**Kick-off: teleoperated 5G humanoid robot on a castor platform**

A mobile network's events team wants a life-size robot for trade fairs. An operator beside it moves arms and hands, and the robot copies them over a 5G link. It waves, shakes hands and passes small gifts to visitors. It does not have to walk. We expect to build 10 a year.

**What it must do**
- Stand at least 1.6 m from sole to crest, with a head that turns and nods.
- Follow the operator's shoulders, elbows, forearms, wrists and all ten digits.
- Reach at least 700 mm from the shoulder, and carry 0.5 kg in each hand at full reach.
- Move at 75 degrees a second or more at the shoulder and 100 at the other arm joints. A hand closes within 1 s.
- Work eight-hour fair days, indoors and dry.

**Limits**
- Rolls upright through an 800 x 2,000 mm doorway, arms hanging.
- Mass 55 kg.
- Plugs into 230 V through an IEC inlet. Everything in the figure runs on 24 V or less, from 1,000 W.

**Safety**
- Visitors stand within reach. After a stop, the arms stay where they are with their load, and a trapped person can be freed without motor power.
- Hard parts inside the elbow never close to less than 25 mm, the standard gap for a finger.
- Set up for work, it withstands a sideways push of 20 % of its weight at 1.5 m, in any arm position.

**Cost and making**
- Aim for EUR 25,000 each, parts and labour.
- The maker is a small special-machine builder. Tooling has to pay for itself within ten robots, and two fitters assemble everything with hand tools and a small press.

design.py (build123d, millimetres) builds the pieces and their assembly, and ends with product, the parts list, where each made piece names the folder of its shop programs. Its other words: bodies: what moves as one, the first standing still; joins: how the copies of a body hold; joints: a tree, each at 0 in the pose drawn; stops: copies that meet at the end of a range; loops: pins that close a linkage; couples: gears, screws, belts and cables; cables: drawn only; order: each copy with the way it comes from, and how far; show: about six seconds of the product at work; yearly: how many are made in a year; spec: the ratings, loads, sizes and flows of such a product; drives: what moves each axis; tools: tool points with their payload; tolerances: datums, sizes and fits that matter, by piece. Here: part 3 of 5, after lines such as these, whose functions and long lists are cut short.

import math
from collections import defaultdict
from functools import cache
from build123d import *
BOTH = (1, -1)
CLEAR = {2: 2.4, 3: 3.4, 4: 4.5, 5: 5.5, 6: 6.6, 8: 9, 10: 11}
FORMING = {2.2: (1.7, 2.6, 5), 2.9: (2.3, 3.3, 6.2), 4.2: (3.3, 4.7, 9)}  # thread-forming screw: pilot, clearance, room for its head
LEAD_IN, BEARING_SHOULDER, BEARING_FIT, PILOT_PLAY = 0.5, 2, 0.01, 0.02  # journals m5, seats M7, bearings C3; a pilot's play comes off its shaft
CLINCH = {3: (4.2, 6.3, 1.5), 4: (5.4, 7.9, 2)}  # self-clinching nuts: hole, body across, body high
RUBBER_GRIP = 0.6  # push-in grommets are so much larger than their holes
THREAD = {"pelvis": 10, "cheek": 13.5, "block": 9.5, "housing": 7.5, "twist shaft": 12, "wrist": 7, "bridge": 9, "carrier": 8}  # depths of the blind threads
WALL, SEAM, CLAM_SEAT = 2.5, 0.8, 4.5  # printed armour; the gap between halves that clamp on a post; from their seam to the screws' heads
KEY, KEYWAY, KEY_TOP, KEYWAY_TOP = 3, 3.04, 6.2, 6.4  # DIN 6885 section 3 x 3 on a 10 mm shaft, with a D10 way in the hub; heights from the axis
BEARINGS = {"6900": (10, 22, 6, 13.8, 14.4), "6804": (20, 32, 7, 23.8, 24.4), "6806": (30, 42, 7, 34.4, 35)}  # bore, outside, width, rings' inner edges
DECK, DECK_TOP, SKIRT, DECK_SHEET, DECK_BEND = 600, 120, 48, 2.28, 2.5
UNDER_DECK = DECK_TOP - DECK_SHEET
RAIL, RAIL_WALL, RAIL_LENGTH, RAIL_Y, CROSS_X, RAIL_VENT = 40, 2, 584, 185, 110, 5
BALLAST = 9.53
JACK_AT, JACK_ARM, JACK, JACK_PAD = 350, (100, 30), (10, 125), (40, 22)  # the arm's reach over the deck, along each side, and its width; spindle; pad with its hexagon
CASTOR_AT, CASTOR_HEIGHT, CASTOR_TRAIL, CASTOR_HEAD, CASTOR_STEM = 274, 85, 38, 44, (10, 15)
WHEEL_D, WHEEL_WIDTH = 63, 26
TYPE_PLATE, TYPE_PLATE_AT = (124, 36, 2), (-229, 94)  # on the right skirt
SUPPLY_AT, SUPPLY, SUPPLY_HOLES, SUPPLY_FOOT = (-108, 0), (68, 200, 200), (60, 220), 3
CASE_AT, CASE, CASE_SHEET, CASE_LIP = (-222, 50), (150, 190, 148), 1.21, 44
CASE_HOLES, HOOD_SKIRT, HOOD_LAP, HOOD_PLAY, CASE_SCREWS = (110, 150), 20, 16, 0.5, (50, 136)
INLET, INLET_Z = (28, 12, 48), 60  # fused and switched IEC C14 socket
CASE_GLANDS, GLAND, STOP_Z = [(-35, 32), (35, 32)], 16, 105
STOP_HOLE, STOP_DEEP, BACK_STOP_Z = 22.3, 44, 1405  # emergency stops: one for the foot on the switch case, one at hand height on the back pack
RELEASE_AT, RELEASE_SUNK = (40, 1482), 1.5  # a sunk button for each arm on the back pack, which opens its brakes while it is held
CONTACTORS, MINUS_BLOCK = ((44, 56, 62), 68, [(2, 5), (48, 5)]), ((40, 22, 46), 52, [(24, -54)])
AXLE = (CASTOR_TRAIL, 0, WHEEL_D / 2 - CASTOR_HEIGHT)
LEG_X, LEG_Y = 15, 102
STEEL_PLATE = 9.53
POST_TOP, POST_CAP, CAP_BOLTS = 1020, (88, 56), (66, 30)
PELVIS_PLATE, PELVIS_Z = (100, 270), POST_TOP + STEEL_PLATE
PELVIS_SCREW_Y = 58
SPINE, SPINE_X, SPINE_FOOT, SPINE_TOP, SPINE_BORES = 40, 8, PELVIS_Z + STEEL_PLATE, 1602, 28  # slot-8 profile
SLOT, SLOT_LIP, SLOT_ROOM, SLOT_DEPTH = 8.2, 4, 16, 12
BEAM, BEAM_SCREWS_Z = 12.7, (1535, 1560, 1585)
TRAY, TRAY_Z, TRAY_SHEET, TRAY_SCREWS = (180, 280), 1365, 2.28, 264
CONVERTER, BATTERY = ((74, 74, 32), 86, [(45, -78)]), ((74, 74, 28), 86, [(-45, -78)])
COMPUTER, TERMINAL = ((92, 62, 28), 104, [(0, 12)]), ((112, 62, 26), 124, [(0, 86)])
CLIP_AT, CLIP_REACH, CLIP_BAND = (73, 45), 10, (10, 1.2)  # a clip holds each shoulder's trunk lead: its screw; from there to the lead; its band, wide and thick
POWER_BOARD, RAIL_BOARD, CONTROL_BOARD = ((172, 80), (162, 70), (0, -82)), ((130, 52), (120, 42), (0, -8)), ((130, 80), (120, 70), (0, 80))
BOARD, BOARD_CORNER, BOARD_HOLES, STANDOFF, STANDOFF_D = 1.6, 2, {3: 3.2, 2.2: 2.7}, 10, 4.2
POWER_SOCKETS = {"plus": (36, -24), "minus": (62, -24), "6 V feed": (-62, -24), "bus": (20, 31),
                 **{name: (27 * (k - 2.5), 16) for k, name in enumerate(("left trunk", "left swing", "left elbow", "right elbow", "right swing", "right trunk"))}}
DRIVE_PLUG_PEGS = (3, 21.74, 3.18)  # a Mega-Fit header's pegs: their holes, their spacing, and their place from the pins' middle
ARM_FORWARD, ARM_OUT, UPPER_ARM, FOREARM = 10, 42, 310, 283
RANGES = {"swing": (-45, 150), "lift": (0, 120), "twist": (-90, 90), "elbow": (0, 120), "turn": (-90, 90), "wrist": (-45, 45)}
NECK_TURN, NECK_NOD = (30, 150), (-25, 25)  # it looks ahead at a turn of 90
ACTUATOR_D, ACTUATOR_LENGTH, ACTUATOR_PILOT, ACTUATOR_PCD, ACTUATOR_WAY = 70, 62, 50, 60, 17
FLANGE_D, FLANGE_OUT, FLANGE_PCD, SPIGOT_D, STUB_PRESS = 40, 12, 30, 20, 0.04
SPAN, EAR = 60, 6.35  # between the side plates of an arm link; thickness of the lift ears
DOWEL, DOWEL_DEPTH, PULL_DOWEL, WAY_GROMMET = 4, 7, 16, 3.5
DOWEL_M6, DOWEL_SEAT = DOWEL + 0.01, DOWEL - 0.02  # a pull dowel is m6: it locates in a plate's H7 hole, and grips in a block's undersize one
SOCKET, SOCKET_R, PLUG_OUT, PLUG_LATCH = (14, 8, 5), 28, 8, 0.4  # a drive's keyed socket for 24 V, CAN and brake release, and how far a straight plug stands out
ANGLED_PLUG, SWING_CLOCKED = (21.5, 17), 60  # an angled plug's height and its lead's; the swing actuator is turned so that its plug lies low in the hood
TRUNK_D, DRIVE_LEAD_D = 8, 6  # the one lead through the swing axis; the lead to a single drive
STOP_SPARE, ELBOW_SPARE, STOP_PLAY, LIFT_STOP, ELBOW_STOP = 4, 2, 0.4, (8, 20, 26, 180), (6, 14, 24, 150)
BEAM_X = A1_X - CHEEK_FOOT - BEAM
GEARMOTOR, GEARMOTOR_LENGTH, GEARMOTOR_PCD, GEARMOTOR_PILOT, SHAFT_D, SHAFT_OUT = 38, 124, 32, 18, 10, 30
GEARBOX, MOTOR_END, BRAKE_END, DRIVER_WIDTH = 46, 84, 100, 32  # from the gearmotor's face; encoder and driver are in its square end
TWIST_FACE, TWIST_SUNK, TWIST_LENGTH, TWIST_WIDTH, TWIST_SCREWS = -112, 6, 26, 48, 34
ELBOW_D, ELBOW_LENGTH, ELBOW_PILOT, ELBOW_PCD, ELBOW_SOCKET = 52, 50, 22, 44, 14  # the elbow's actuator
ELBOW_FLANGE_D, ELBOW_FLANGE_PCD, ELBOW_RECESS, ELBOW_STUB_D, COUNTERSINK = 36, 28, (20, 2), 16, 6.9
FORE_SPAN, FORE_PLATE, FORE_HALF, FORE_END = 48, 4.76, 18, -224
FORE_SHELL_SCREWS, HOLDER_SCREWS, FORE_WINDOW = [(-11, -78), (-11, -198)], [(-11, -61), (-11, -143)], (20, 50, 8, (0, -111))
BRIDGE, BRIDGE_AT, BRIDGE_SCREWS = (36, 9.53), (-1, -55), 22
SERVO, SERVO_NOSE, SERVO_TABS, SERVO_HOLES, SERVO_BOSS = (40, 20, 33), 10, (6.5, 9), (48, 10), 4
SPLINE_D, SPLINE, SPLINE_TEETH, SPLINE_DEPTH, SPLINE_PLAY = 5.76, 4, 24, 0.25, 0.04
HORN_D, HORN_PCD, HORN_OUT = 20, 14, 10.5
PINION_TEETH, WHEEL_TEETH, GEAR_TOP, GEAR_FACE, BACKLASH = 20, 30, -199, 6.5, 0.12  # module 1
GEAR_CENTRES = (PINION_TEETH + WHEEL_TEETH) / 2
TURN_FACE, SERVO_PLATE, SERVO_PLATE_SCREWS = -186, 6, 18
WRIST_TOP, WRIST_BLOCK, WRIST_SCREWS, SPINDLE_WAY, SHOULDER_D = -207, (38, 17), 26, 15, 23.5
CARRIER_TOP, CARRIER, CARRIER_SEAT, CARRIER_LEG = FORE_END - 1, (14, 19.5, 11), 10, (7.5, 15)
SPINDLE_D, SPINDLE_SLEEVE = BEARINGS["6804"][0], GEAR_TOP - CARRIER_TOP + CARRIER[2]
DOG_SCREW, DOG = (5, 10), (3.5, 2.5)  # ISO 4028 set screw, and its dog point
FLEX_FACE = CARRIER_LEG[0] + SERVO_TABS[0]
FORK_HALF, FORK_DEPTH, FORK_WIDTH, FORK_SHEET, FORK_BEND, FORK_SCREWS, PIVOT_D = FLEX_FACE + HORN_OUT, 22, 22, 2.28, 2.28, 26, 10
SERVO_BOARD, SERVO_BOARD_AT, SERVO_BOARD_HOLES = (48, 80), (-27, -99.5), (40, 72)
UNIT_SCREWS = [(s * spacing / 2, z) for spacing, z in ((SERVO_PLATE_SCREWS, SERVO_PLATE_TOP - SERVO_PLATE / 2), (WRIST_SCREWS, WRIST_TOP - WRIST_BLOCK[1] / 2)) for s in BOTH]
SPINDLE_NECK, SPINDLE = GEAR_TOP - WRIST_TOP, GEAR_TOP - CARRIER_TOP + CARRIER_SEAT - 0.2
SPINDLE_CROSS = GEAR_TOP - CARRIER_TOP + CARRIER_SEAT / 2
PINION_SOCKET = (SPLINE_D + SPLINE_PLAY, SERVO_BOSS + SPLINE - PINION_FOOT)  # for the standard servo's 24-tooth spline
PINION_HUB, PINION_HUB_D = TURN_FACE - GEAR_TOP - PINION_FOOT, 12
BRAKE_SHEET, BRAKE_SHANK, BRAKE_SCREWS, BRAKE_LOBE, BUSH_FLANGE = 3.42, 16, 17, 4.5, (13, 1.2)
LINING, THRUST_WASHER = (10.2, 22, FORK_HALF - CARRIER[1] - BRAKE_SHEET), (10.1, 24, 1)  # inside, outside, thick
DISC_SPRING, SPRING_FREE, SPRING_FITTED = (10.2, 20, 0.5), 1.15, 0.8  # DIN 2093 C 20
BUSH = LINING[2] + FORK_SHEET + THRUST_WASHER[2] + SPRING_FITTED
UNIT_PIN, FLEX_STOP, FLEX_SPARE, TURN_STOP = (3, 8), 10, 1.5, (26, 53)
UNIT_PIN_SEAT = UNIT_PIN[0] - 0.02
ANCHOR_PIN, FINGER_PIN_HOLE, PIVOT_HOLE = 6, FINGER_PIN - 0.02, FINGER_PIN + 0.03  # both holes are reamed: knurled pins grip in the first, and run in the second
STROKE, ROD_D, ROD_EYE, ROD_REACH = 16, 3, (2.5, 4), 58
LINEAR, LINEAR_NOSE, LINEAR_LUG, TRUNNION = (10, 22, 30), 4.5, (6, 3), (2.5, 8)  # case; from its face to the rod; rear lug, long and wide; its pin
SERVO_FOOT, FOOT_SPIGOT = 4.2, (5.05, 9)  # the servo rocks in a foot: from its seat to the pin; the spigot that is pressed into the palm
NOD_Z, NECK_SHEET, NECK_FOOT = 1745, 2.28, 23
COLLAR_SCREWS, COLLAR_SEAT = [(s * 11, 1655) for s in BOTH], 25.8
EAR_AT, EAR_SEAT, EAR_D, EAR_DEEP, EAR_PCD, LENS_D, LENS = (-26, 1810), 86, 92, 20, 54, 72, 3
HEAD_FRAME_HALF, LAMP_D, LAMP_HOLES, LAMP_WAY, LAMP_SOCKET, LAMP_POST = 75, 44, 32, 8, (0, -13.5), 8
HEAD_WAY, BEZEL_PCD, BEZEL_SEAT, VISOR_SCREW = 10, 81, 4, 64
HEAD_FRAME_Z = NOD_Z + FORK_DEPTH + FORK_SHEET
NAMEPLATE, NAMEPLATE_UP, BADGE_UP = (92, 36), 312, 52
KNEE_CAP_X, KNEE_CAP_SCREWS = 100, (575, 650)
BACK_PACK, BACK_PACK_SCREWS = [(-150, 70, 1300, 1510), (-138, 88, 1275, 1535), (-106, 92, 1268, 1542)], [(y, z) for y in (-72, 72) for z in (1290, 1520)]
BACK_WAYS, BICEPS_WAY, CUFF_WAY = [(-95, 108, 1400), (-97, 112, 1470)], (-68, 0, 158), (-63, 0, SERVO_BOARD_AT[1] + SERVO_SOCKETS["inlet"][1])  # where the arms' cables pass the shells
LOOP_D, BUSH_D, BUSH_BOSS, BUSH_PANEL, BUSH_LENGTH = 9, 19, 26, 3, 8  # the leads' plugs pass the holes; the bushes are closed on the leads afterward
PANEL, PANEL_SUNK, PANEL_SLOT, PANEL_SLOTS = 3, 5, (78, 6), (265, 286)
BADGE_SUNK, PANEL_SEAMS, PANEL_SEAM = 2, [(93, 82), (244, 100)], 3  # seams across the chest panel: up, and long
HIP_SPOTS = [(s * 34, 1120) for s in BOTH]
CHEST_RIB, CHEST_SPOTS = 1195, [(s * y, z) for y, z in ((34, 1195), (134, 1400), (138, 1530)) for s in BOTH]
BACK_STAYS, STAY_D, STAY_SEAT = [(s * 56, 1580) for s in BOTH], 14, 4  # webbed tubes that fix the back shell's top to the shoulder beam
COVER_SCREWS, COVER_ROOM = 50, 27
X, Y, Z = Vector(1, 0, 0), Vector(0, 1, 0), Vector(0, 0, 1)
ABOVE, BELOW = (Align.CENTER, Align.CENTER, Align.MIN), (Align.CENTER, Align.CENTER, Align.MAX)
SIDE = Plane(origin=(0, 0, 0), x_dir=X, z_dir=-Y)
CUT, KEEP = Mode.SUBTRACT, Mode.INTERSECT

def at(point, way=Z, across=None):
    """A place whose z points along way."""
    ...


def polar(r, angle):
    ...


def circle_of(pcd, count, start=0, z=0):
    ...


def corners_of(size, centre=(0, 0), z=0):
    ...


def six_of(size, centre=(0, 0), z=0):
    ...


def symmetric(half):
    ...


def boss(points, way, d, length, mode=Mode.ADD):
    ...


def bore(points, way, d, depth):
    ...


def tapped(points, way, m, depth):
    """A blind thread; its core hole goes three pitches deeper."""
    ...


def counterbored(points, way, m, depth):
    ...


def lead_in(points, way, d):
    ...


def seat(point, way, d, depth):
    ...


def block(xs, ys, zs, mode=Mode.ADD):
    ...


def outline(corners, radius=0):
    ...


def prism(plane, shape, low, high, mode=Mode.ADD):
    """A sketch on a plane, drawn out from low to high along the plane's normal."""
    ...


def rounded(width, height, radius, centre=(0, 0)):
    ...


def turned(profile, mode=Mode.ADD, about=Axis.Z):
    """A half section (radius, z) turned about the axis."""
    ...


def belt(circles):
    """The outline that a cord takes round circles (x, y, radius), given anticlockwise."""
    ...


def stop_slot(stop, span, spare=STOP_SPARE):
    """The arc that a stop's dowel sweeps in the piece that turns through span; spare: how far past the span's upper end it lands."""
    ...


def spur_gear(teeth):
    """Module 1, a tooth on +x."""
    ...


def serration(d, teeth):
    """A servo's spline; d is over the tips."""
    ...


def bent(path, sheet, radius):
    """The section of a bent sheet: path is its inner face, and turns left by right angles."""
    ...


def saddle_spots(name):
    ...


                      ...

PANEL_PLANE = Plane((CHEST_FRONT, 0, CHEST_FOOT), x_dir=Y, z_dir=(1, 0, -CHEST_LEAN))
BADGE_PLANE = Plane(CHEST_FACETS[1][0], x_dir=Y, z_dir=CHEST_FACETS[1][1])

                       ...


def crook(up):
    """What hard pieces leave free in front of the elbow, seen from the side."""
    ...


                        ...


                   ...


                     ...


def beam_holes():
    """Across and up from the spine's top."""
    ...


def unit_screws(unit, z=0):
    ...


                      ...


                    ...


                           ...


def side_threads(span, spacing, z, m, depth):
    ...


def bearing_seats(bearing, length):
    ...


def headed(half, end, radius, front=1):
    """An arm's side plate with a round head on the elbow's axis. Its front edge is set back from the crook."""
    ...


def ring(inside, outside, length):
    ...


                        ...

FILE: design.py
def forearm_holes():
    prism(Plane.XY, rounded(*FORE_WINDOW), 0, FORE_PLATE, CUT)
    bore([(x, z, 0) for x, z in UNIT_SCREWS + HOLDER_SCREWS], Z, CLEAR[3], FORE_PLATE)
    bore([(x, z, 0) for x, _, z in bridge_screws()], Z, CLEAR[4], FORE_PLATE)
    bore([(x, z, 0) for x, z in FORE_SHELL_SCREWS], Z, 3, FORE_PLATE)


def make_forearm_plate():
    """It ends below the elbow's actuator."""
    with BuildPart() as part:
        extrude(outline(symmetric([(FORE_HALF, FORE_END + 1), (FORE_HALF, BRIDGE_AT[1] + BRIDGE[0] / 2)]), 3), FORE_PLATE)
        prism(Plane.XY, crook(-1), 0, FORE_PLATE, CUT)
        forearm_holes()
    return part.part


def make_forearm_drive_plate():
    """Screwed to the elbow's flange; its outer face on top."""
    spots = circle_of(ELBOW_FLANGE_PCD, 6, z=FORE_PLATE)
    with BuildPart() as part:
        extrude(headed(FORE_HALF, FORE_END + 1, 3), FORE_PLATE, dir=Z)
        prism(Plane.XY, stop_slot(ELBOW_STOP, RANGES["elbow"], ELBOW_SPARE), 0, FORE_PLATE, CUT)
        forearm_holes()
        bore([(0, 0, 0)], Z, ELBOW_STUB_D, FORE_PLATE)
        with Locations(*spots):
            CounterSinkHole(CLEAR[3] / 2, COUNTERSINK / 2, counter_sink_angle=90)
    return part.part


def make_forearm_bridge():
    """A web between the forearm's plates."""
    with BuildPart() as part:
        extrude(rounded(FORE_SPAN, BRIDGE[0], 2), BRIDGE[1])
        side_threads(FORE_SPAN, BRIDGE_SCREWS, BRIDGE[1] / 2, 4, THREAD["bridge"])
    return part.part


def servo_holes(z=0): return corners_of(SERVO_HOLES, (SERVO[0] / 2 - SERVO_NOSE, 0), z)
def servo_window(): return rounded(SERVO[0] + 0.6, SERVO[1] + 0.6, 2, (SERVO[0] / 2 - SERVO_NOSE, 0))


def servo_plate_threads(s): return [(t * SERVO_PLATE_SCREWS / 2, s * FORE_SPAN / 2, SERVO_PLATE / 2) for t in BOTH]


def make_servo_plate():
    """About the spindle's axis."""
    half, rear, front = FORE_SPAN / 2, -GEAR_CENTRES - SERVO_NOSE - 8.5, 13.5
    with BuildPart() as part:
        with BuildSketch():
            add(outline([(front, half), (-FORE_HALF, half), (rear, 13), (rear, -13), (-FORE_HALF, -half), (front, -half)], 2))
            add(Pos(-GEAR_CENTRES, 0) * servo_window(), mode=CUT)
        extrude(amount=SERVO_PLATE)
        bore([(x - GEAR_CENTRES, y, 0) for x, y, _ in servo_holes()], Z, 3, SERVO_PLATE)
        for s in BOTH:
            tapped(servo_plate_threads(s), -Y * s, 3, THREAD["wrist"])
    return part.part


def turn_stops(quarter=0, z=0): return [(*polar(TURN_STOP[0], 90 * quarter + s * TURN_STOP[1]), z) for s in BOTH]


def make_wrist_block():
    with BuildPart() as part:
        extrude(rounded(FORE_SPAN, WRIST_BLOCK[0], 2), WRIST_BLOCK[1])
        bearing_seats("6804", WRIST_BLOCK[1])
        side_threads(FORE_SPAN, WRIST_SCREWS, WRIST_BLOCK[1] / 2, 3, THREAD["wrist"])
        bore(turn_stops(-1), Z, UNIT_PIN_SEAT, UNIT_PIN[1] / 2)
    return part.part


def make_spindle():
    """Hollow, with its wheel at z = 0."""
    r, pilot, c, step = (SPINDLE_D + BEARING_FIT) / 2, (SPINDLE_D - PILOT_PLAY) / 2, LEAD_IN, GEAR_TOP - FORE_END
    with BuildPart() as part:
        extrude(spur_gear(WHEEL_TEETH), GEAR_FACE, dir=Z)
        turned([(0, GEAR_FACE), (SHOULDER_D / 2, GEAR_FACE), (SHOULDER_D / 2, SPINDLE_NECK), (r, SPINDLE_NECK), (r, step), (pilot, step + c), (pilot, SPINDLE - c), (pilot - c, SPINDLE), (0, SPINDLE)])
        seat((0, 0, 0), Z, SPINDLE_WAY, SPINDLE)
        lead_in([(0, 0, SPINDLE)], -Z, SPINDLE_WAY)
        bore([(0, -SPINDLE_D, SPINDLE_CROSS)], Y, DOG[0], 2 * SPINDLE_D)  # for the carrier's two dog points
    return part.part


def make_pinion():
    with BuildPart() as part:
        extrude(Plane.XY.offset(PINION_HUB) * spur_gear(PINION_TEETH), GEAR_FACE, dir=Z)
        Cylinder(PINION_HUB_D / 2, PINION_HUB, align=ABOVE)
        prism(Plane.XY, outline(serration(PINION_SOCKET[0], SPLINE_TEETH)), 0, PINION_SOCKET[1], CUT)
        counterbored([(0, 0, PINION_HUB + GEAR_FACE)], -Z, 3, PINION_HUB + GEAR_FACE)
    return part.part


FLEX_SERVO = at((FLEX_FACE, 0, 0), X, Z)


def carrier_outline():
    half, top = CARRIER[0], FOREARM + CARRIER_TOP
    return belt([(half - 8, -10.5, 8), (half - 1, top - 1, 1), (1 - half, top - 1, 1), (8 - half, -10.5, 8)])


def make_carrier():
    """About the flex axis: a socket for the spindle, and a leg for the servo."""
    (half, front, height), top = CARRIER, FOREARM + CARRIER_TOP
    with BuildPart() as part:
        prism(Plane.YZ, carrier_outline(), -front, front)
        for side in ((-front, CARRIER_LEG[0]), (CARRIER_LEG[1], front)):
            block(side, (-half, half), (-top, top - height), CUT)
        prism(Plane(FLEX_SERVO), servo_window(), CARRIER_LEG[0] - FLEX_FACE, CARRIER_LEG[1] - FLEX_FACE, CUT)
        bore([(CARRIER_LEG[0], y, z) for z, y, _ in servo_holes()], X, 3, CARRIER_LEG[1] - CARRIER_LEG[0])
        seat((0, 0, top), -Z, SPINDLE_D, CARRIER_SEAT)
        bore([(0, 0, top)], -Z, SPINDLE_WAY, height)
        bore([(front, 0, top - CARRIER_SEAT / 2)], -X, DOG_SCREW[0], 2 * front)
        tapped([(-front, y, z) for y, z, _ in brake_screws()], X, 3, THREAD["carrier"])
    return part.part


def make_fork():
    """About the flex axis; the horn drives its +x leg."""
    t, r = FORK_SHEET, FORK_WIDTH / 2
    with BuildPart() as part:
        prism(SIDE, bent([(-FORK_HALF, r), (-FORK_HALF, -FORK_DEPTH), (FORK_HALF, -FORK_DEPTH), (FORK_HALF, r)], t, FORK_BEND), -r, r)
        prism(Plane.YZ, belt([(0, 0, r), (0, -FORK_DEPTH - 20, r)]), -FORK_HALF - t, FORK_HALF + t, KEEP)
        bore([(FORK_HALF, y, z) for y, z, _ in circle_of(HORN_PCD, 4)], X, CLEAR[3], t)
        bore([(FORK_HALF, 0, 0)], X, 6, t)
        bore([(-FORK_HALF, 0, 0)], -X, PIVOT_D, t)
        bore([(s * FORK_SCREWS / 2, 0, -FORK_DEPTH) for s in BOTH], -Z, CLEAR[3], t)
    return part.part


def make_pivot_bush():
    """Screwed hard against the brake plate: its length sets the spring."""
    r, hole, (flange, thick) = PIVOT_D / 2 - 0.025, CLEAR[4] / 2, BUSH_FLANGE
    with BuildPart() as part:
        turned([(hole, 0), (r - 0.3, 0), (r, 0.3), (r, BUSH), (flange / 2, BUSH), (flange / 2, BUSH + thick), (hole, BUSH + thick)])
    return part.part


BRAKE_PLATE = at((-CARRIER[1], 0, 0), -X, -Y)


def brake_screws(z=0): return [(s * BRAKE_SCREWS / 2, FOREARM + CARRIER_TOP - CARRIER[2] / 2, z) for s in BOTH]


def flex_stops(span, z=0):
    x, y, _ = Vector((FORK_WIDTH + UNIT_PIN[0]) / 2, -FLEX_STOP).rotate(Axis.Z, span[1] + FLEX_SPARE)
    return [(s * x, y, z) for s in BOTH]


def make_brake_plate():
    """About the flex axis. It has one pair of pin holes for a wrist, and one for the neck."""
    top, shank, pins = FOREARM + CARRIER_TOP, BRAKE_SHANK / 2, flex_stops(RANGES["wrist"]) + flex_stops(NECK_NOD)
    head = polar(TURN_STOP[0], 180 - RANGES["turn"][1] - STOP_SPARE - TURN_STOP[1])[1] - UNIT_PIN[0] / 2
    lobe, hub = max(x for x, *_ in pins) + BRAKE_LOBE, LINING[1] / 2 + 1
    with BuildPart() as part:
        extrude(outline(symmetric([(shank, -hub), (lobe, -hub / 2), (lobe, hub / 2), (shank, hub), (shank, top - CARRIER[2] - 6), (head, top - CARRIER[2]), (head, top)]), 1), BRAKE_SHEET)
        bore([(0, 0, 0)], Z, 4, BRAKE_SHEET)
        bore(brake_screws(), Z, CLEAR[3], BRAKE_SHEET)
        bore(pins, Z, UNIT_PIN_SEAT, BRAKE_SHEET)
    return part.part


def board_posts(x): return [(x, y, z) for y, z, _ in corners_of(SERVO_BOARD_HOLES, (0, SERVO_BOARD_AT[1]))]


def make_board_holder():
    half, ((x, top), (_, foot)) = FORE_SPAN / 2, HOLDER_SCREWS
    with BuildPart() as part:
        with BuildSketch(Plane.YZ.offset(x - 1)), Locations((0, (top + foot) / 2)):
            Rectangle(FORE_SPAN, top - foot)
            RectangleRounded(FORE_SPAN - 18, top - foot - 16, 5, mode=CUT)
        extrude(amount=-3)
        boss([(x, -half, z) for x, z in HOLDER_SCREWS], Y, 9, FORE_SPAN)
        boss(board_posts(SERVO_BOARD_AT[0]), X, 6.5, x - 2 - SERVO_BOARD_AT[0])
        bore(board_posts(SERVO_BOARD_AT[0]), X, FORMING[2.2][0], 7)
        for s in BOTH:
            bore([(x, s * half, z) for x, z in HOLDER_SCREWS], -Y * s, FORMING[2.9][0], 9.5)
    return part.part


# ======== Neck
def neck_z(z):
    """The turn-and-flex unit stands upside down in the neck."""
    return NOD_Z - FOREARM - z


def collar_nuts(y): return [(x, y, z - SPINE_TOP) for x, z in COLLAR_SCREWS]


def make_neck_bracket():
    """Its foot lies on the spine's end; the leg stands on +y."""
    t, half, top = NECK_SHEET, FORE_SPAN / 2 + NECK_SHEET, neck_z(FORE_END) - SPINE_TOP
    with BuildPart() as part:
        prism(Plane.YZ, bent([(half - NECK_FOOT, t), (half - t, t), (half - t, top)], t, t), -SPINE / 2, SPINE / 2)
        bore([(s * SPINE_BORES / 2, SPINE_BORES / 2, 0) for s in BOTH], Z, CLEAR[5], t)
        bore([(x, half, neck_z(z) - SPINE_TOP) for x, z in UNIT_SCREWS], -Y, CLEAR[3], t)
        bore(collar_nuts(half), -Y, CLINCH[3][0], t)
    return part.part


def head_frame_nuts(y): return [(EAR_AT[0] - SPINE_X + u, y, EAR_AT[1] - HEAD_FRAME_Z + v) for u, v, _ in circle_of(EAR_PCD, 2, 90)]


def make_head_frame():
    """On the fork's back; x from the neck's axis."""
    t, x, z = NECK_SHEET, EAR_AT[0] - SPINE_X, EAR_AT[1] - HEAD_FRAME_Z
    half, top = HEAD_FRAME_HALF - t, z + EAR_PCD / 2 + 9
    with BuildPart() as part:
        prism(Plane.YZ, bent([(-half, top), (-half, t), (half, t), (half, top)], t, t), x - 16, x + 16)
        prism(Plane.XY, outline([(x + 16, 50), (x + 16, -50), (12, -24), (12, 24)]), 0, t)
        bore([(0, s * FORK_SCREWS / 2, 0) for s in BOTH], Z, CLINCH[3][0], t)
        bore([(x + 8, 0, 0)], Z, HEAD_WAY, t)
        bore(head_frame_nuts(-HEAD_FRAME_HALF), Y, CLINCH[4][0], 2 * HEAD_FRAME_HALF)
        bore([(x, -HEAD_FRAME_HALF, z)], Y, HEAD_WAY, 2 * HEAD_FRAME_HALF)
    return part.part


# ======== Circuit boards, bare
def board(size, holes, screw):
    with BuildPart() as part:
        extrude(rounded(*size, BOARD_CORNER), BOARD)
        bore(holes, Z, BOARD_HOLES[screw], BOARD)
    return part.part


def make_power_board():
    d, spacing, up = DRIVE_PLUG_PEGS
    with BuildPart() as part:
        add(board(POWER_BOARD[0], six_of(POWER_BOARD[1]), 3))
        bore([(u + s * spacing / 2, v + up, 0) for name, (u, v) in POWER_SOCKETS.items() if name.startswith(("left", "right")) for s in BOTH], Z, d, BOARD)
    return part.part


def make_servo_rail_board(): return board(RAIL_BOARD[0], six_of(RAIL_BOARD[1]), 3)
def make_control_board(): return board(CONTROL_BOARD[0], six_of(CONTROL_BOARD[1]), 3)
def make_servo_board(): return board(SERVO_BOARD, corners_of(SERVO_BOARD_HOLES), 2.2)


def make_lamp_board():
    with BuildPart() as part:
        Cylinder(LAMP_D / 2, BOARD, align=ABOVE)
        bore(circle_of(LAMP_HOLES, 2), Z, BOARD_HOLES[2.2], BOARD)
        bore([(0, 0, 0)], Z, LAMP_WAY, BOARD)
    return part.part


# ======== Bought parts, to their catalogue sizes
HEADS = {"ISO4762": {3: (5.5, 3, 2.5), 4: (7, 4, 3), 5: (8.5, 5, 4), 6: (10, 6, 5), 8: (13, 8, 6), 10: (16, 10, 8)},
         "ISO10642": {3: (6.72, 1.86, 2)},
         "ISO7380": {3: (5.7, 1.65, 2), 4: (7.6, 2.2, 2.5), 5: (9.5, 2.75, 3), 6: (10.5, 3.3, 4)},
         "TAPPING": {2.2: (4.2, 1.8, 1.2), 2.9: (5.5, 2.4, 1.6), 4.2: (8, 3.4, 2.4)}}  # across, high, socket


def hexagon(across, low, high, mode=Mode.ADD):
    prism(Plane.XY, outline([polar(across / math.sqrt(3), 60 * k) for k in range(6)]), low, high, mode)


def make_screw(name):
    standard, size = name.split()
    d, length = (float(v) for v in size.lstrip("M").split("x"))
    with BuildPart() as part:
        if standard == "ISO4026":
            Cylinder(d / 2, length, align=BELOW)
            hexagon(d / 2, -d / 2, 0, CUT)
        elif standard == "ISO10642":
            across, high, socket = HEADS[standard][d]
            turned([(0, -length), (0.4 * d, -length), (d / 2, 0.1 * d - length), (d / 2, -high), (across / 2, 0), (0, 0)])
            hexagon(socket, -0.7 * high, 0, CUT)
        else:
            across, high, socket = HEADS[standard][d]
            crown = [(across / 2, high)] if standard == "ISO4762" else [(across / 2, 0.3 * high), (0.33 * across, high)]
            tip = (0.1 * d, 0.8 * d) if standard == "TAPPING" else (0.38 * d, 0.12 * d)
            turned([(0, -length), (tip[0], -length), (d / 2, tip[1] - length), (d / 2, 0), (across / 2, 0), *crown, (0, high)])
            hexagon(socket, 0.45 * high, high, CUT)
    return part.part


def make_dog_screw():
    (d, length), (dog, point) = DOG_SCREW, DOG
    with BuildPart() as part:
        Cylinder(d / 2, length - point, align=BELOW)
        Cylinder(dog / 2 - 0.025, length, align=BELOW)
        hexagon(d / 2, -3, 0, CUT)
    return part.part


def make_inner_ring(name): return ring(BEARINGS[name][0], BEARINGS[name][3], BEARINGS[name][2])
def make_outer_ring(name): return ring(BEARINGS[name][4], BEARINGS[name][1], BEARINGS[name][2])
def make_standoff(): return ring(3, STANDOFF_D, STANDOFF)


def make_disc_spring():
    """As fitted, on its outer edge."""
    inside, outside, thick = DISC_SPRING
    with BuildPart() as part:
        turned([(outside / 2, 0), (outside / 2, thick), (inside / 2, SPRING_FITTED), (inside / 2, SPRING_FITTED - thick)])
    return part.part


def make_pin(d, length):
    with BuildPart() as part:
        Cylinder(d / 2, length, align=ABOVE)
        chamfer(part.edges().filter_by(GeomType.CIRCLE), d / 10)
    return part.part


def make_pull_dowel():
    """Its top has a thread to draw it by."""
    with BuildPart() as part:
        add(make_pin(DOWEL_M6, PULL_DOWEL))
        bore([(0, 0, PULL_DOWEL)], -Z, 2.5, 6)
    return part.part


def make_insert():
    with BuildPart() as part:
        Cylinder(2, 6, align=BELOW)
        Hole(1.5)
    return part.part


def make_slot_nut():
    """z = 0 is the profile's face."""
    with BuildPart() as part:
        block((-7.5, 7.5), (-9, 9), (-SLOT_LIP - 4, -SLOT_LIP))
        block((-3.9, 3.9), (-9, 9), (-SLOT_LIP, -1))
        Hole(3)
    return part.part


SHOULDER_SOCKETS = [at((0, -s * SOCKET_R, -ACTUATOR_LENGTH), -Z, X * s) for s in BOTH]  # in, and on to the next drive
ELBOW_PLUG, TWIST_PLUG = at((0, ELBOW_D / 2, ELBOW_SOCKET), Y, Z), at((0, DRIVER_WIDTH / 2, TWIST_FACE), Y)


@cache
def plug_nose():
    """A latch stands out at each end; its arm is drawn solid"""
    x, deep = SOCKET[0] / 2, SOCKET[2]
    with BuildPart() as part:
        Box(*SOCKET, align=BELOW)
        prism(SIDE, outline(symmetric([(x, 0.5 - deep), (x + PLUG_LATCH, 2 - deep), (x + PLUG_LATCH, 2.5 - deep)])), -2, 2)
    return part.part


def drive_plug(height):
    with BuildPart() as part:
        add(plug_nose())
        extrude(rounded(SOCKET[0], SOCKET[1] + 2, 2), height)
    return part.part


def make_actuator_plug(): return drive_plug(PLUG_OUT)
def make_shoulder_plug(): return drive_plug(ANGLED_PLUG[0])


def make_elbow_actuator():
    """Its mounting face at z = 0."""
    with BuildPart() as part:
        Cylinder(ELBOW_D / 2, ELBOW_LENGTH, align=ABOVE)
        with Locations((0, 0, 3)), PolarLocations(ELBOW_D / 2, 9, 120, 135):  # cooling ribs, which show in the crook
            Box(3, 3.5, ELBOW_LENGTH - 6, align=ABOVE, mode=CUT)
        boss([(0, 0, 0)], -Z, ELBOW_PILOT - PILOT_PLAY, 2.5)
        bore([(0, 0, ELBOW_LENGTH)], -Z, ELBOW_FLANGE_D + 0.1, 10)
        bore(circle_of(ELBOW_PCD, 6), Z, 3, 8)
        add(ELBOW_PLUG * plug_nose(), mode=CUT)
    return part.part


def make_elbow_flange():
    face = (SPAN + FORE_SPAN) / 2
    with BuildPart() as part:
        boss([(0, 0, face)], -Z, ELBOW_FLANGE_D, face - ELBOW_LENGTH + 9.95)
        seat((0, 0, face), -Z, ELBOW_RECESS[0], ELBOW_RECESS[1] + 0.5)
        bore(circle_of(ELBOW_FLANGE_PCD, 6, z=face), -Z, 3, 7)
    return part.part


def make_actuator():
    with BuildPart() as part:
        Cylinder(ACTUATOR_D / 2, ACTUATOR_LENGTH, align=BELOW)
        chamfer(part.edges().filter_by(GeomType.CIRCLE), 1)
        boss([(0, 0, 0)], Z, ACTUATOR_PILOT - 0.03, 4)
        bore([(0, 0, 4)], -Z, FLANGE_D + 0.1, 14)
        bore([(0, 0, 4)], -Z, ACTUATOR_WAY, ACTUATOR_LENGTH + 4)
        bore(circle_of(ACTUATOR_PCD, 6), -Z, 4, 9)
        bore(circle_of(COVER_SCREWS, 2, z=-ACTUATOR_LENGTH), Z, 3, 7)
        add([socket * plug_nose() for socket in SHOULDER_SOCKETS], mode=CUT)
    return part.part


def make_actuator_flange():
    way = ACTUATOR_WAY / 2 + 0.25
    with BuildPart() as part:
        turned([(way, -9.95), (FLANGE_D / 2, -9.95), (FLANGE_D / 2, FLANGE_OUT), (SPIGOT_D / 2 - 0.01, FLANGE_OUT), (SPIGOT_D / 2 - 0.01, FLANGE_OUT + 2), (SPIGOT_D / 2 - 0.5, FLANGE_OUT + 2.5), (way, FLANGE_OUT + 2.5)])
        bore(circle_of(FLANGE_PCD, 8, 22.5, FLANGE_OUT), -Z, 4, 9)
    return part.part


def make_gearmotor():
    with BuildPart() as part:
        extrude(rounded(GEARMOTOR, GEARMOTOR, 4), -GEARBOX)
        boss([(0, 0, 0)], -Z, GEARMOTOR - 2, MOTOR_END)
        boss([(0, 0, -MOTOR_END)], -Z, GEARMOTOR - 1, BRAKE_END - MOTOR_END)
        prism(Plane.XY, rounded(DRIVER_WIDTH, DRIVER_WIDTH, 6), -GEARMOTOR_LENGTH, -BRAKE_END)
        add(TWIST_PLUG * plug_nose(), mode=CUT)
        boss([(0, 0, 0)], Z, GEARMOTOR_PILOT - 0.04, 2)
        bore([(0, 0, 2)], -Z, SHAFT_D + 0.05, 14)
        bore(circle_of(GEARMOTOR_PCD, 4, 45), -Z, 4, 9)
    return part.part


def make_gearmotor_shaft():
    with BuildPart() as part:
        boss([(0, 0, -11.95)], Z, SHAFT_D - 0.02, SHAFT_OUT + 11.95)
        chamfer(part.edges().sort_by(Axis.Z)[-1], LEAD_IN)
        block((3, KEY_TOP), (0.01 - KEY / 2, KEY / 2 - 0.01), (SHAFT_OUT - 14, SHAFT_OUT - 1))
    return part.part


def make_servo():
    length, width, height = SERVO
    centre = (length / 2 - SERVO_NOSE, 0)
    with BuildPart() as part:
        extrude(rounded(length, width, 2, centre), -height)
        prism(Plane.XY, rounded(SERVO_HOLES[0] + 6, width - 2, 1.5, centre), -SERVO_TABS[1], -SERVO_TABS[0])
        boss([(0, 0, 0)], Z, 13, SERVO_BOSS)
        bore(servo_holes(), -Z, 3.5, SERVO_TABS[1])
        bore([(0, 0, SERVO_BOSS)], -Z, SPLINE_D + 0.05, 8)
    return part.part


def make_servo_shaft():
    with BuildPart() as part:
        boss([(0, 0, SERVO_BOSS)], -Z, SPLINE_D + 0.02, 7.95)
        prism(Plane.XY, outline(serration(SPLINE_D, SPLINE_TEETH)), SERVO_BOSS, SERVO_BOSS + SPLINE)
        bore([(0, 0, SERVO_BOSS + SPLINE)], -Z, 3, 6.5)
    return part.part


ROD_NUT = (6, 4, 3 - LINEAR_LUG[0] - LINEAR[2])  # across, long, and where it ends with the rod out


def make_finger_servo():
    """About its trunnion; the rod leaves along -z."""
    (width, height, length), (lug, wide) = LINEAR, LINEAR_LUG
    with BuildPart() as part:
        prism(Plane.XY, rounded(width, height, 3, (0, height / 2 - LINEAR_NOSE)), -lug - length, -lug)
        prism(Plane.YZ, belt([(0, 0, ROD_EYE[0]), (0, -lug, ROD_EYE[0])]), -wide / 2, wide / 2)
        boss([(-TRUNNION[1] / 2, 0, 0)], X, *TRUNNION)
        bore([(0, 0, ROD_NUT[2])], Z, ROD_NUT[0] + 0.05, ROD_NUT[1] + STROKE)
        bore([(0, 0, ROD_NUT[2])], -Z, ROD_D + 0.05, 4)
    return part.part


def make_finger_servo_foot():
    """About the trunnion. The knurl on its spigot is drawn plain"""
    half, gap, r = TRUNNION[1] / 2, LINEAR_LUG[1] / 2 + 0.05, ROD_EYE[0] + 0.5
    with BuildPart() as part:
        boss([(-half, 0, 0)], X, 2 * r, 2 * half)
        block((-half, half), (0, SERVO_FOOT), (-r, r))
        block((-gap, gap), (-r, ROD_EYE[0] + 0.3), (-r, r), CUT)
        boss([(0, SERVO_FOOT, 0)], Y, *FOOT_SPIGOT)
        bore([(-half, 0, 0)], X, TRUNNION[0] + 0.03, 2 * half)
    return part.part


def make_finger_servo_rod():
    r, wide = ROD_EYE
    with BuildPart() as part:
        boss([(0, 0, ROD_NUT[2])], Z, *ROD_NUT[:2])
        boss([(0, 0, -ROD_REACH)], Z, ROD_D, ROD_REACH + ROD_NUT[2])
        boss([(-wide / 2, 0, -ROD_REACH)], X, 2 * r, wide)
        bore([(-wide / 2, 0, -ROD_REACH)], X, PIVOT_HOLE, wide)
    return part.part


def make_servo_horn():
    with BuildPart() as part:
        boss([(0, 0, SERVO_BOSS - 7.95)], Z, SPLINE_D, 9)
        boss([(0, 0, HORN_OUT)], -Z, 9, HORN_OUT - SERVO_BOSS - 0.5)
        boss([(0, 0, HORN_OUT)], -Z, HORN_D, 4)
        bore(circle_of(HORN_PCD, 4, z=HORN_OUT), -Z, 3, 4)
    return part.part


def make_castor_stem():
    """z = 0 is its seat."""
    with BuildPart() as part:
        boss([(0, 0, 0)], Z, *CASTOR_STEM)
        hexagon(22, -5, 0)
        boss([(0, 0, -5)], -Z, CASTOR_HEAD - 2, 4)
        boss([(0, 0, 0)], -Z, 12, 15)
    return part.part


def make_castor_fork():
    half = WHEEL_WIDTH / 2 + 1
    with BuildPart() as part:
        boss([(0, 0, -9.05)], -Z, CASTOR_HEAD, 9)
        for s in BOTH:
            prism(SIDE, belt([(AXLE[0], AXLE[2], 10), (12, -17, 2), (-12, -17, 2)]), s * (half + 1.5) - 1.5, s * (half + 1.5) + 1.5)
        boss([(AXLE[0], -half - 6, AXLE[2])], Y, 10, 2 * half + 12)
        x, _, z = AXLE  # the brake's pedal rocks on the axle, beside the wheel, so it swings under rail and skirt
        prism(SIDE, belt([(x + 28, z + 8, 4), (x - 28, z + 8, 4), (x, z, 9)]), half + 3, half + 5.5)
        for s in BOTH:
            block((x + s * 18, x + s * 31), (-half - 3, -half - 18), (z + 9.5, z + 12))
        bore([(0, 0, 0)], -Z, 12.1, 15.05)
    return part.part


def make_castor_wheel():
    with BuildPart() as part:
        Cylinder(WHEEL_D / 2, WHEEL_WIDTH)
        fillet(part.edges().filter_by(GeomType.CIRCLE), 6)
        for s in BOTH:
            bore([(0, 0, s * WHEEL_WIDTH / 2)], -Z * s, WHEEL_D - 20, 4)
        Cylinder(10, WHEEL_WIDTH + 1.8)
        Hole(5.05)
    return part.part


def make_corner_foot():
    """On the floor. Its pad swivels on the spindle, and is drawn as part of it"""
    across, high = JACK_PAD
    with BuildPart() as part:
        turned([(0, 0), (across / 2, 0), (across / 2, 4), (9, high - 8), (0, high - 8)])
        hexagon(17, high - 8, high)
        boss([(0, 0, high)], Z, *JACK)
    return part.part


def make_supply():
    depth, length, height = SUPPLY
    with BuildPart() as part:
        extrude(rounded(depth, length, 5), height)
        extrude(rounded(depth, SUPPLY_HOLES[1] + 12, 4), SUPPLY_FOOT)
        with BuildSketch(Plane.YZ.offset(-depth / 2 + 4)):  # carrying handle
            add(rounded(length - 8, 60, 10, (0, height - 6)))
            add(rounded(length - 16, 52, 6, (0, height - 6)), mode=CUT)
        extrude(amount=8)
        bore(corners_of(SUPPLY_HOLES), Z, CLEAR[4], SUPPLY_FOOT)
        block((-12, 12), (-length / 2 - 8, -length / 2), (40, 62))  # output terminals
        with Locations((0, (length - INLET[1]) / 2, INLET_Z)):
            Box(*INLET, mode=CUT)
        for z in range(100, 180, 12):
            block((-22, 22), (-length / 2, 2 - length / 2), (z, z + 4), CUT)
    return part.part


def make_mains_socket():
    """IEC 60320 C14, under its fuse drawer and rocker; the panel's face at y = 0."""
    width, depth, height = INLET
    with BuildPart() as part:
        block((-width / 2, width / 2), (-depth, 0), (-height / 2, height / 2))
        prism(SIDE, rounded(width + 3, height + 3, 2), -5.5, 0)
        prism(SIDE, outline(symmetric([(12, -22), (12, -11), (7, -6)])), -6, depth - 2, CUT)
        for x, z in ((-7, -16), (7, -16), (0, -12)):
            block((x - 1, x + 1), (2 - depth, 2), (z - 2, z + 2))
        block((-10, 10), (5.5, 6.5), (-3, 5))
        block((-8, 8), (5.5, 9), (9, 20))
    return part.part


def boxed(size, spacing, hole):
    """A unit in its own case, with two mounting ears and two rows of terminals."""
    width, height, depth = size
    along = (0, 1) if width <= height else (1, 0)
    with BuildPart() as part:
        extrude(rounded(width, height, 3), depth)
        extrude(rounded(*(spacing + 9 if a else 16 for a in along), 3), 2)
        bore([(s * along[0] * spacing / 2, s * along[1] * spacing / 2, 0) for s in BOTH], Z, hole, 2)
        for s in BOTH:
            block((4 - width / 2, width / 2 - 4), (s * (height / 2 - 9), s * height / 2), (depth - 6, depth), CUT)
    return part.part


def make_unit(unit, m=3): return boxed(*unit[:2], CLEAR[m])


def make_cable_clip():
    """About its screw; the lead runs along y."""
    r = TRUNK_D / 2 + CLIP_BAND[1]
    with BuildPart() as part:
        boss([(CLIP_REACH, -CLIP_BAND[0] / 2, r)], Y, 2 * r, CLIP_BAND[0])
        block((-4.5, CLIP_REACH), (-CLIP_BAND[0] / 2, CLIP_BAND[0] / 2), (0, 2))
        bore([(CLIP_REACH, -CLIP_BAND[0] / 2, r)], Y, TRUNK_D, CLIP_BAND[0])
        bore([(0, 0, 0)], Z, CLEAR[3], 2)
    return part.part


def make_stop_switch():
    """22 mm panel size; the panel's face at z = 0."""
    with BuildPart() as part:
        turned([(0, -STOP_DEEP), (11, -STOP_DEEP), (11, 0), (14.5, 0), (14.5, 7), (7.05, 7), (7.05, -6), (0, -6)])
    return part.part

def make_stop_button():
    with BuildPart() as part:
        turned([(0, -2), (7, -2), (7, 11), (20, 12), (20, 19), (12, 24), (0, 24)])
    return part.part


def make_release_switch():
    """22 mm panel size, with a guard ring."""
    with BuildPart() as part:
        turned([(0, -STOP_DEEP), (11, -STOP_DEEP), (11, 0), (14, 0), (14, 7), (9.05, 7), (9.05, -6), (0, -6)])
    return part.part


def make_release_button():
    with BuildPart() as part:
        boss([(0, 0, -2)], Z, 18, 9 - RELEASE_SUNK)
    return part.part


def make_gland():
    with BuildPart() as part:
        turned([(0, -8), (GLAND / 2, -8), (GLAND / 2, 5.5), (10.6, 5.5), (10.6, 19), (7.6, 25), (0, 25)])
        hexagon(19, 0, 3.5)
        bore([(0, 0, -8)], Z, 10, 33)
    return part.part


def make_nut(d, across, high):
    with BuildPart() as part:
        hexagon(across, 0, high)
        Hole(d / 2)
    return part.part


def make_grommet(hole, grip, wall):
    """For a hole in sheet that lies on z = 0."""
    r, lip = hole / 2, wall / 2
    with BuildPart() as part:
        turned([(r - wall, -lip), (r + 0.8, -lip), (r + 0.8, 0), (r, 0), (r, grip), (r + wall, grip), (r + wall, grip + lip), (r - wall, grip + lip)])
    return part.part


def make_push_grommet(hole, length, wall):
    """For a deep hole whose mouth is at z = 0."""
    r, inner = (hole + RUBBER_GRIP) / 2, hole / 2 - wall
    with BuildPart() as part:
        turned([(inner, -length), (r - 0.5, -length), (r, 0.5 - length), (r, 0), (r + 1.5, 0), (r + 1, 1.5), (inner + 0.8, 1.5), (inner, 0.5)])
    return part.part


def make_cable_bush():
    """Split; the panel's face at z = 0. Its jaw kinks the lead, which is drawn straight"""
    r, bore_r, barb = BUSH_D / 2 - 0.1, LOOP_D / 2, -BUSH_PANEL - 0.1
    with BuildPart() as part:
        turned([(bore_r, -BUSH_LENGTH), (r - 0.8, -BUSH_LENGTH), (r + 0.6, barb), (r, barb), (r, 0), (r + 2, 0), (r + 2, 2), (bore_r + 2.5, 4), (bore_r, 4)])
        block((-2, 2), (0, BUSH_D), (-BUSH_LENGTH, 4), CUT)
    return part.part


def make_clinch_nut(m):
    hole, across, high = CLINCH[m]
    with BuildPart() as part:
        turned([(m / 2, -0.9), (hole / 2, -0.9), (hole / 2, 0), (across / 2, 0), (across / 2, high), (m / 2, high)])
    return part.part


# ======== Assembly: every copy's place and link, and the order in which it is fitted
places, bodies = defaultdict(list), defaultdict(list, frame=[])
joins, joints, loops, stops, couples, drives, tools, cables = ([] for _ in range(8))


class Link:
    """A frame of reference on one of the bodies."""

    def __init__(self, body, place=Location()):
        self.body, self.place = body, place

    def __mul__(self, local):
        return Link(self.body, self.place * local)

    def point(self, p=(0, 0, 0)):
        return [round(v, 3) for v in (self.place * Pos(p)).position]

    def way(self, v):
        return [round(c, 6) for c in (self.place * Pos(v)).position - self.place.position]

    def copy(self, piece):
        places[piece].append(self.place)
        bodies[self.body].append(name := f"{piece}-{len(places[piece])}")
        return name

    def hinge(self, name, axis, span=None, posed=0, **more):
        """The next link, turned by posed about an axis through this frame's origin."""
        joint = {"name": name, "type": "hinge", "on": self.body, "moves": name, "at": self.point(), "axis": self.way(axis), **more}
        joints.append({**joint, "range": [v - posed for v in span]} if span else joint)
        return Link(name, self.place * Location((0, 0, 0), axis, posed))

    def slide(self, name, axis, travel):
        joints.append({"name": name, "type": "slide", "on": self.body, "moves": name, "at": self.point(), "axis": self.way(axis), "range": [0, travel]})
        return Link(name, self.place)


class Bench:
    """A list of assembly steps. Ways are given in the frame of the link that is passed."""

    def __init__(self, name=None):
        self.name, self.steps = name, []

    def put(self, names, link, way, travel):
        self.steps.append({"put": names, "from": link.way(way), "travel": travel} if self.steps else {"put": names})
        return names

    def fit(self, piece, link, way=Z, travel=40, **held):
        name = self.put([link.copy(piece)], link, way, travel)[0]
        joins.extend([name, other, kind] for kind, others in held.items() for other in (others if isinstance(others, list) else [others]))
        return name

    def thread_in(self, piece, link, *path, **held):
        """A cover that goes round what is there; path: its straight moves, from its place outward."""
        name = self.fit(piece, link, **held)
        self.steps[-1] = {"put": [name], "path": [link.way(p) for p in path]}
        return name

    def several(self, piece, link, points, out, travel=30, **held):
        names = self.put([(link * at(p, out)).copy(piece) for p in points], link, out, travel)
        joins.extend([name, other, kind] for kind, other in held.items() for name in names)
        return names

    def clinch(self, m, link, points, out, sheet):
        return self.several(f"Clinch nut M{m}", link, points, out, 8, press=sheet)

    def screws(self, size, link, points, out, sunk=0):
        """Machine screws and set screws go in with medium-strength thread locker."""
        return self.several(SCREWS[size], link, points, out, float(size.rpartition("x")[2]) + 8 + sunk)

    def dowels(self, link, points, out, into):
        """Driven through a plate into a block, flush with the face that points lie on."""
        self.several("Pull dowel", link, [Vector(p) - out * PULL_DOWEL for p in points], out, PULL_DOWEL + 4, press=into)

    def unit(self, parts, way=Z, travel=40):
        return self.put([link.copy(piece) for piece, link in parts], parts[0][1], way, travel)

    def bearing(self, size, link, shaft_body, way):
        """Pressed into the bench's first piece (M7). Gives the inner ring, which its shaft (m5) is pressed through."""
        outer, inner = self.unit([(f"Outer ring {size}", link), (f"Inner ring {size}", Link(shaft_body, link.place))], way, 20)
        joins.append([outer, self.steps[0]["put"][0], "press"])
        return inner

    def bearing_pair(self, size, link, length, spacer, shaft):
        """The spacer is centred on a mandrel, which the shaft pushes out. The far inner ring stands on a sleeve meanwhile, so the balls carry none of the pressing."""
        rings = [self.bearing(size, link, shaft.body, -Z)]
        self.fit(spacer, shaft * Pos(0, 0, BEARINGS[size][2]))
        return rings + [self.bearing(size, link * Pos(0, 0, length - BEARINGS[size][2]), shaft.body, Z)]

    def take(self, group, link, way, travel=60):
        self.steps.append({"group": group.name, "steps": group.steps})
        self.steps.append({"put": ["@" + group.name], "from": link.way(way), "travel": travel} if len(self.steps) > 1 else {"put": ["@" + group.name]})


SCREWS = {size: {"ISO4762": "Cap screw ", "ISO7380": "Button screw ", "ISO10642": "Countersunk screw ", "TAPPING": "Tapping screw ", "ISO4026": "Set screw "}[size.split()[0]] + size.split()[1] for size in [
    "ISO10642 M3x10", "ISO4762 M3x8", "ISO4762 M3x12", "ISO4762 M4x12", "ISO4762 M4x16", "ISO4762 M4x20", "ISO4762 M5x12", "ISO4762 M5x16", "ISO4762 M5x20", "ISO4762 M6x20", "ISO4762 M8x20",
    "ISO4762 M10x25", "ISO7380 M3x5", "ISO7380 M3x6", "ISO7380 M3x8", "ISO7380 M3x10", "ISO7380 M3x30", "ISO7380 M4x6", "ISO7380 M4x8", "ISO7380 M4x10", "ISO7380 M4x12", "ISO7380 M4x16", "ISO7380 M6x10",
    "TAPPING 2.2x6.5", "TAPPING 2.9x9.5", "TAPPING 2.9x13", "TAPPING 2.9x19", "TAPPING 4.2x16", "TAPPING 4.2x19", "ISO4026 M4x6"]}
FRAME, SIDES, order = Link("frame"), {1: "left", -1: "right"}, Bench()


def drive(joint, by, rated, peak, speed, **more):
    drives.append({"joint": joint, "by": by, "rated": rated, "peak": peak, "speed": speed, **more})


def fit_clamshell(front, rear, link, x, spots, screw, travel=90, **held):
    order.fit(rear, link, -X, travel, **held)
    order.fit(front, link, X, travel, **held)
    order.screws(screw, link, [(x - CLAM_SEAT, y, z) for y, z in spots], -X)


def fit_platform():
    under = FRAME * Pos(0, 0, UNDER_DECK - RAIL / 2)
    deck = order.fit("Deck", FRAME * Pos(0, 0, UNDER_DECK))
    order.clinch(4, FRAME, box_screws(UNDER_DECK), -Z, deck)
    rails = [order.fit("Side rail", under * Pos(0, s * RAIL_Y), -Z, 70, weld=deck) for s in BOTH]  # MIG stitch welds
    crosses = [order.fit("Cross rail", under * Pos(s * CROSS_X, 0) * Rot(0, 0, 90), -Z, 70, weld=rails) for s in BOTH]
    order.fit("Ballast plate", FRAME * Pos(0, 0, UNDER_DECK - BALLAST), -Z, 70, weld=crosses)
    corners = [(FRAME * Rot(0, 0, 90 * k) * Pos(CASTOR_AT, CASTOR_AT, CASTOR_HEIGHT), rails[k // 2]) for k in range(4)]
    for link, rail_name in corners:
        order.fit("Castor pad", link, -Z, 50, weld=[rail_name, deck])
    feet = [FRAME * Rot(0, 0, 90 * k) * Pos(JACK_AT, JACK_AT) for k in range(4)]
    for link in feet:
        order.fit("Corner arm", link * Pos(0, 0, DECK_TOP), weld=deck)
    for k, (link, _) in enumerate(corners, 1):
        fork = link.hinge(f"castor {k} swivel", Z, posed=45)
        wheel = (fork * Pos(AXLE)).hinge(f"castor {k} wheel", Y)
        order.unit([("Castor stem", link), ("Castor fork", fork), ("Castor wheel", wheel * Rot(90, 0, 0))], -Z)  # with thread locker
    for link in feet:  # drawn as at work; for rolling they are screwed up
        order.fit("Corner foot", link, -Z, 50)
        order.fit("Foot nut", link * Pos(0, 0, DECK_TOP + STEEL_PLATE), Z, 30)
    order.fit("Type plate", FRAME * at((TYPE_PLATE_AT[0], -DECK / 2, TYPE_PLATE_AT[1]), -Y), Z, 15, glue=deck)


def fit_button(bench, name, panel, wall, kind="Stop"):
    parts = bench.unit([(f"{kind} switch", panel), (f"{kind} button", panel.slide(name, -Z, 4))], Z, 60)
    joints[-1]["holds_by"] = parts[::-1]
    stops.append({"joint": name, "at": 4, "between": parts[::-1]})
    bench.fit("Switch nut", panel * Pos(0, 0, -wall) * Rot(180, 0, 0), Z, 50)


def fit_deck_boxes():
    case, bench = FRAME * Pos(*CASE_AT, DECK_TOP), Bench("switch case")
    base = bench.fit("Case base", case)
    for s in BOTH:
        bench.clinch(3, case, case_screws(s * (CASE[1] / 2 - CASE_SHEET)), -Y * s, base)
    for x, z in CASE_GLANDS:
        gland = case * at((x, -CASE[1] / 2, z), -Y)
        bench.fit("Cable gland", gland, Z, 20)
        bench.fit("Gland nut", gland * Pos(0, 0, -CASE_SHEET) * Rot(180, 0, 0), Z, 20)
    fit_button(bench, "stop button", case * at((0, CASE[1] / 2, STOP_Z), Y), CASE_SHEET)
    order.take(bench, case, Z)
    order.screws("ISO7380 M4x6", case, corners_of(CASE_HOLES, z=CASE_SHEET), Z)
    order.fit("Grommet", FRAME * Pos(case_way(UNDER_DECK)), Z, 20, snap="Deck-1")
    for piece, (*_, spots) in (("Contactor", CONTACTORS), ("Minus block", MINUS_BLOCK)):
        order.several(piece, case, [(x, y, CASE_SHEET) for x, y in spots], Z, 160)
    order.screws("ISO7380 M4x8", case, contactor_screws(CASE_SHEET + 2), Z)
    supply = FRAME * Pos(*SUPPLY_AT, DECK_TOP)
    order.unit([("Supply", supply), ("Mains socket", supply * Pos(0, SUPPLY[1] / 2, INLET_Z))], Z, 160)
    order.screws("ISO7380 M4x8", supply, corners_of(SUPPLY_HOLES, z=SUPPLY_FOOT), Z)
    order.fit("Case hood", case, Z, 160)
    for s in BOTH:
        order.screws("ISO7380 M3x5", case, case_screws(s * (CASE[1] / 2 + CASE_SHEET)), Y * s)


def fit_legs():
    posts = {}
    for s, side in SIDES.items():
        foot, bench = FRAME * Pos(LEG_X, s * LEG_Y, DECK_TOP), Bench(f"{side} post")
        plate = bench.fit("Foot plate", foot)
        posts[s] = bench.fit("Leg post", foot * Pos(0, 0, STEEL_PLATE), weld=plate)  # fillet welds, in a jig
        bench.fit("Post cap", foot * Pos(0, 0, POST_TOP - DECK_TOP), weld=posts[s])
        order.take(bench, foot, Z)
        order.screws("ISO4762 M10x25", FRAME, foot_bolts(s, DECK_TOP + STEEL_PLATE), Z)
        order.fit("Post grommet", foot * at((0, 0, -DECK_SHEET - BALLAST), -Z), press="Ballast plate-1")
        for piece, x in (("Foot shell", 110), ("Heel shell", -70)):
            order.thread_in(piece, FRAME * Pos(0, s * LEG_Y), (0, 0, 12), (x, 0, 0))
        order.screws("ISO7380 M4x12", foot, foot_screws(STEEL_PLATE + 4), Z)
    return posts


def fit_leg_armour(posts):
    for s, side in SIDES.items():
        leg, bench = FRAME * Pos(0, s * LEG_Y), Bench(f"{side} knee")
        for piece, x in (("Ankle rear", -70), ("Ankle front", 70)):
            order.thread_in(piece, leg, (0, 0, 70), (x, 0, 0), clamp=posts[s])
        order.screws("TAPPING 4.2x19", leg, [(LEG_X - CLAM_SEAT, y, z) for y, z in saddle_spots("Ankle")], -X)
        joins.append([bench.fit("Knee front", leg), posts[s], "clamp"])
        bench.fit("Knee cap", leg, X)
        bench.screws("TAPPING 2.9x9.5", leg, [(KNEE_CAP_X - 3, 0, z) for z in KNEE_CAP_SCREWS], -X)
        order.fit("Knee rear", leg, -X, 60, clamp=posts[s])
        order.take(bench, leg, X)
        order.screws("TAPPING 4.2x19", leg, [(LEG_X - CLAM_SEAT, y, z) for y, z in saddle_spots("Knee")], -X)
        fit_clamshell("Shin front", "Shin rear", leg, LEG_X, saddle_spots("Shin"), "TAPPING 4.2x19", 140, clamp=posts[s])
        fit_clamshell(f"{side.title()} thigh front", f"{side.title()} thigh rear", leg, LEG_X, saddle_spots("Thigh"), "TAPPING 4.2x19", clamp=posts[s])


FRONT_TRAY, REAR_TRAY = (FRAME * at((SPINE_X + s * SPINE / 2, 0, TRAY_Z), X * s, Y * s) for s in BOTH)
BEAM_BACK = FRAME * at((BEAM_X, 0, SPINE_TOP), X, Y)


def fit_trunk():
    bench, plate = Bench("spine"), FRAME * Pos(LEG_X, 0, PELVIS_Z)
    bench.fit("Pelvis plate", plate)
    bench.fit("Spine", FRAME * Pos(SPINE_X, 0, SPINE_FOOT))
    bench.screws("ISO4762 M5x20", FRAME, corners_of((SPINE_BORES, SPINE_BORES), (SPINE_X, 0), PELVIS_Z), -Z)
    order.take(bench, plate, Z)
    order.screws("ISO4762 M8x20", plate, [p for s in BOTH for p in corners_of(CAP_BOLTS, (0, s * LEG_Y), STEEL_PLATE)], Z)
    order.several("Post grommet", plate, [(0, s * LEG_Y, STEEL_PLATE) for s in BOTH], Z, press="Pelvis plate-1")
    tray_screws = [-TRAY_SCREWS / 2, TRAY_SCREWS / 2]
    for face, heights in ((FRONT_TRAY, tray_screws), (REAR_TRAY, tray_screws + [z - TRAY_Z for z in BEAM_SCREWS_Z])):
        for v in heights:
            order.fit("Slot nut", face * Pos(0, v), Y, SPINE_TOP - TRAY_Z - v + 20)
    for name, face, units, boards in (("Front", FRONT_TRAY, {"Converter 6 V": CONVERTER, "Release battery": BATTERY, "Computer": COMPUTER, "5G terminal": TERMINAL}, {}), ("Rear", REAR_TRAY, {}, {"Power board": POWER_BOARD, "Servo rail board": RAIL_BOARD, "Control board": CONTROL_BOARD})):
        bench = Bench(f"{name.lower()} tray")
        sheet = bench.fit(f"{name} tray", face)
        bench.clinch(3, face, [p for unit in units.values() for p in unit_screws(unit)] if units else clip_screws(), -Z, sheet)
        if boards:
            for spot, turn in zip(clip_screws(TRAY_SHEET), (0, 180)):
                bench.fit("Cable clip", face * Pos(spot) * Rot(0, 0, turn), Z, 20)
            bench.screws("ISO7380 M3x6", face, clip_screws(TRAY_SHEET + 2), Z)
        for piece, (_, holes, centre) in boards.items():
            bench.several("Standoff", face, six_of(holes, centre), Z, press=sheet)
            bench.fit(piece, face * Pos(*centre, STANDOFF))
            bench.screws("ISO7380 M3x8", face, six_of(holes, centre, STANDOFF + BOARD), Z)
        for piece, unit in units.items():
            for u, v in unit[2]:
                bench.fit(piece, face * Pos(u, v, TRAY_SHEET))
            bench.screws("ISO7380 M3x6", face, unit_screws(unit, TRAY_SHEET + 2), Z)
        order.take(bench, face, Z)
        order.screws("ISO7380 M6x10", face, [(0, v, TRAY_SHEET) for v in tray_screws], Z)
    order.fit("Shoulder beam", BEAM_BACK, -Z)
    order.screws("ISO4762 M6x20", BEAM_BACK, beam_holes()["spine"], -Z)


def fit_trunk_armour():
    z = PELVIS_Z + STEEL_PLATE / 2
    for piece, s in (("Pelvis rear", -1), ("Pelvis front", 1)):
        order.fit(piece, FRAME, X * s, 110)
        order.screws("ISO7380 M4x12", FRAME, [(LEG_X + s * (PELVIS_PLATE[0] / 2 + 4), t * PELVIS_SCREW_Y, z) for t in BOTH], X * s)
    fit_clamshell("Hip front", "Hip rear", FRAME, SPINE_X, HIP_SPOTS, "TAPPING 4.2x19", 110, clamp="Spine-1")
    fit_clamshell("Chest shell", "Back shell", FRAME, SPINE_X, CHEST_SPOTS, "TAPPING 4.2x19", 110, clamp="Spine-1")
    order.screws("ISO7380 M4x12", FRAME, back_stays(STAY_SEAT), -X, 70)
    order.several("Cable bush", FRAME, [(x, s * y, z) for s in BOTH for x, y, z in BACK_WAYS], -X, snap="Back shell-1")
    floor = FRAME * PANEL_PLANE.offset(-PANEL_SUNK).location
    panel = order.fit("Chest panel", floor, glue="Chest shell-1")
    order.fit("Nameplate", floor * Pos(0, NAMEPLATE_UP, PANEL), glue=panel)
    order.fit("Lens", FRAME * BADGE_PLANE.offset(-BADGE_SUNK).location * Pos(0, BADGE_UP), glue="Chest shell-1")
    bench = Bench("back pack")
    bench.fit("Back pack", FRAME)
    fit_button(bench, "back stop button", FRAME * at((BACK_PACK[0][0], 0, BACK_STOP_Z), -X), 3)
    for s, side in SIDES.items():
        fit_button(bench, f"{side} release button", FRAME * at((BACK_PACK[0][0], s * RELEASE_AT[0], RELEASE_AT[1]), -X), 3, "Release")
    order.take(bench, FRAME, -X)
    order.screws("TAPPING 4.2x16", FRAME, [(BACK_PACK[-1][0] - 4, y, z) for y, z in BACK_PACK_SCREWS], -X)
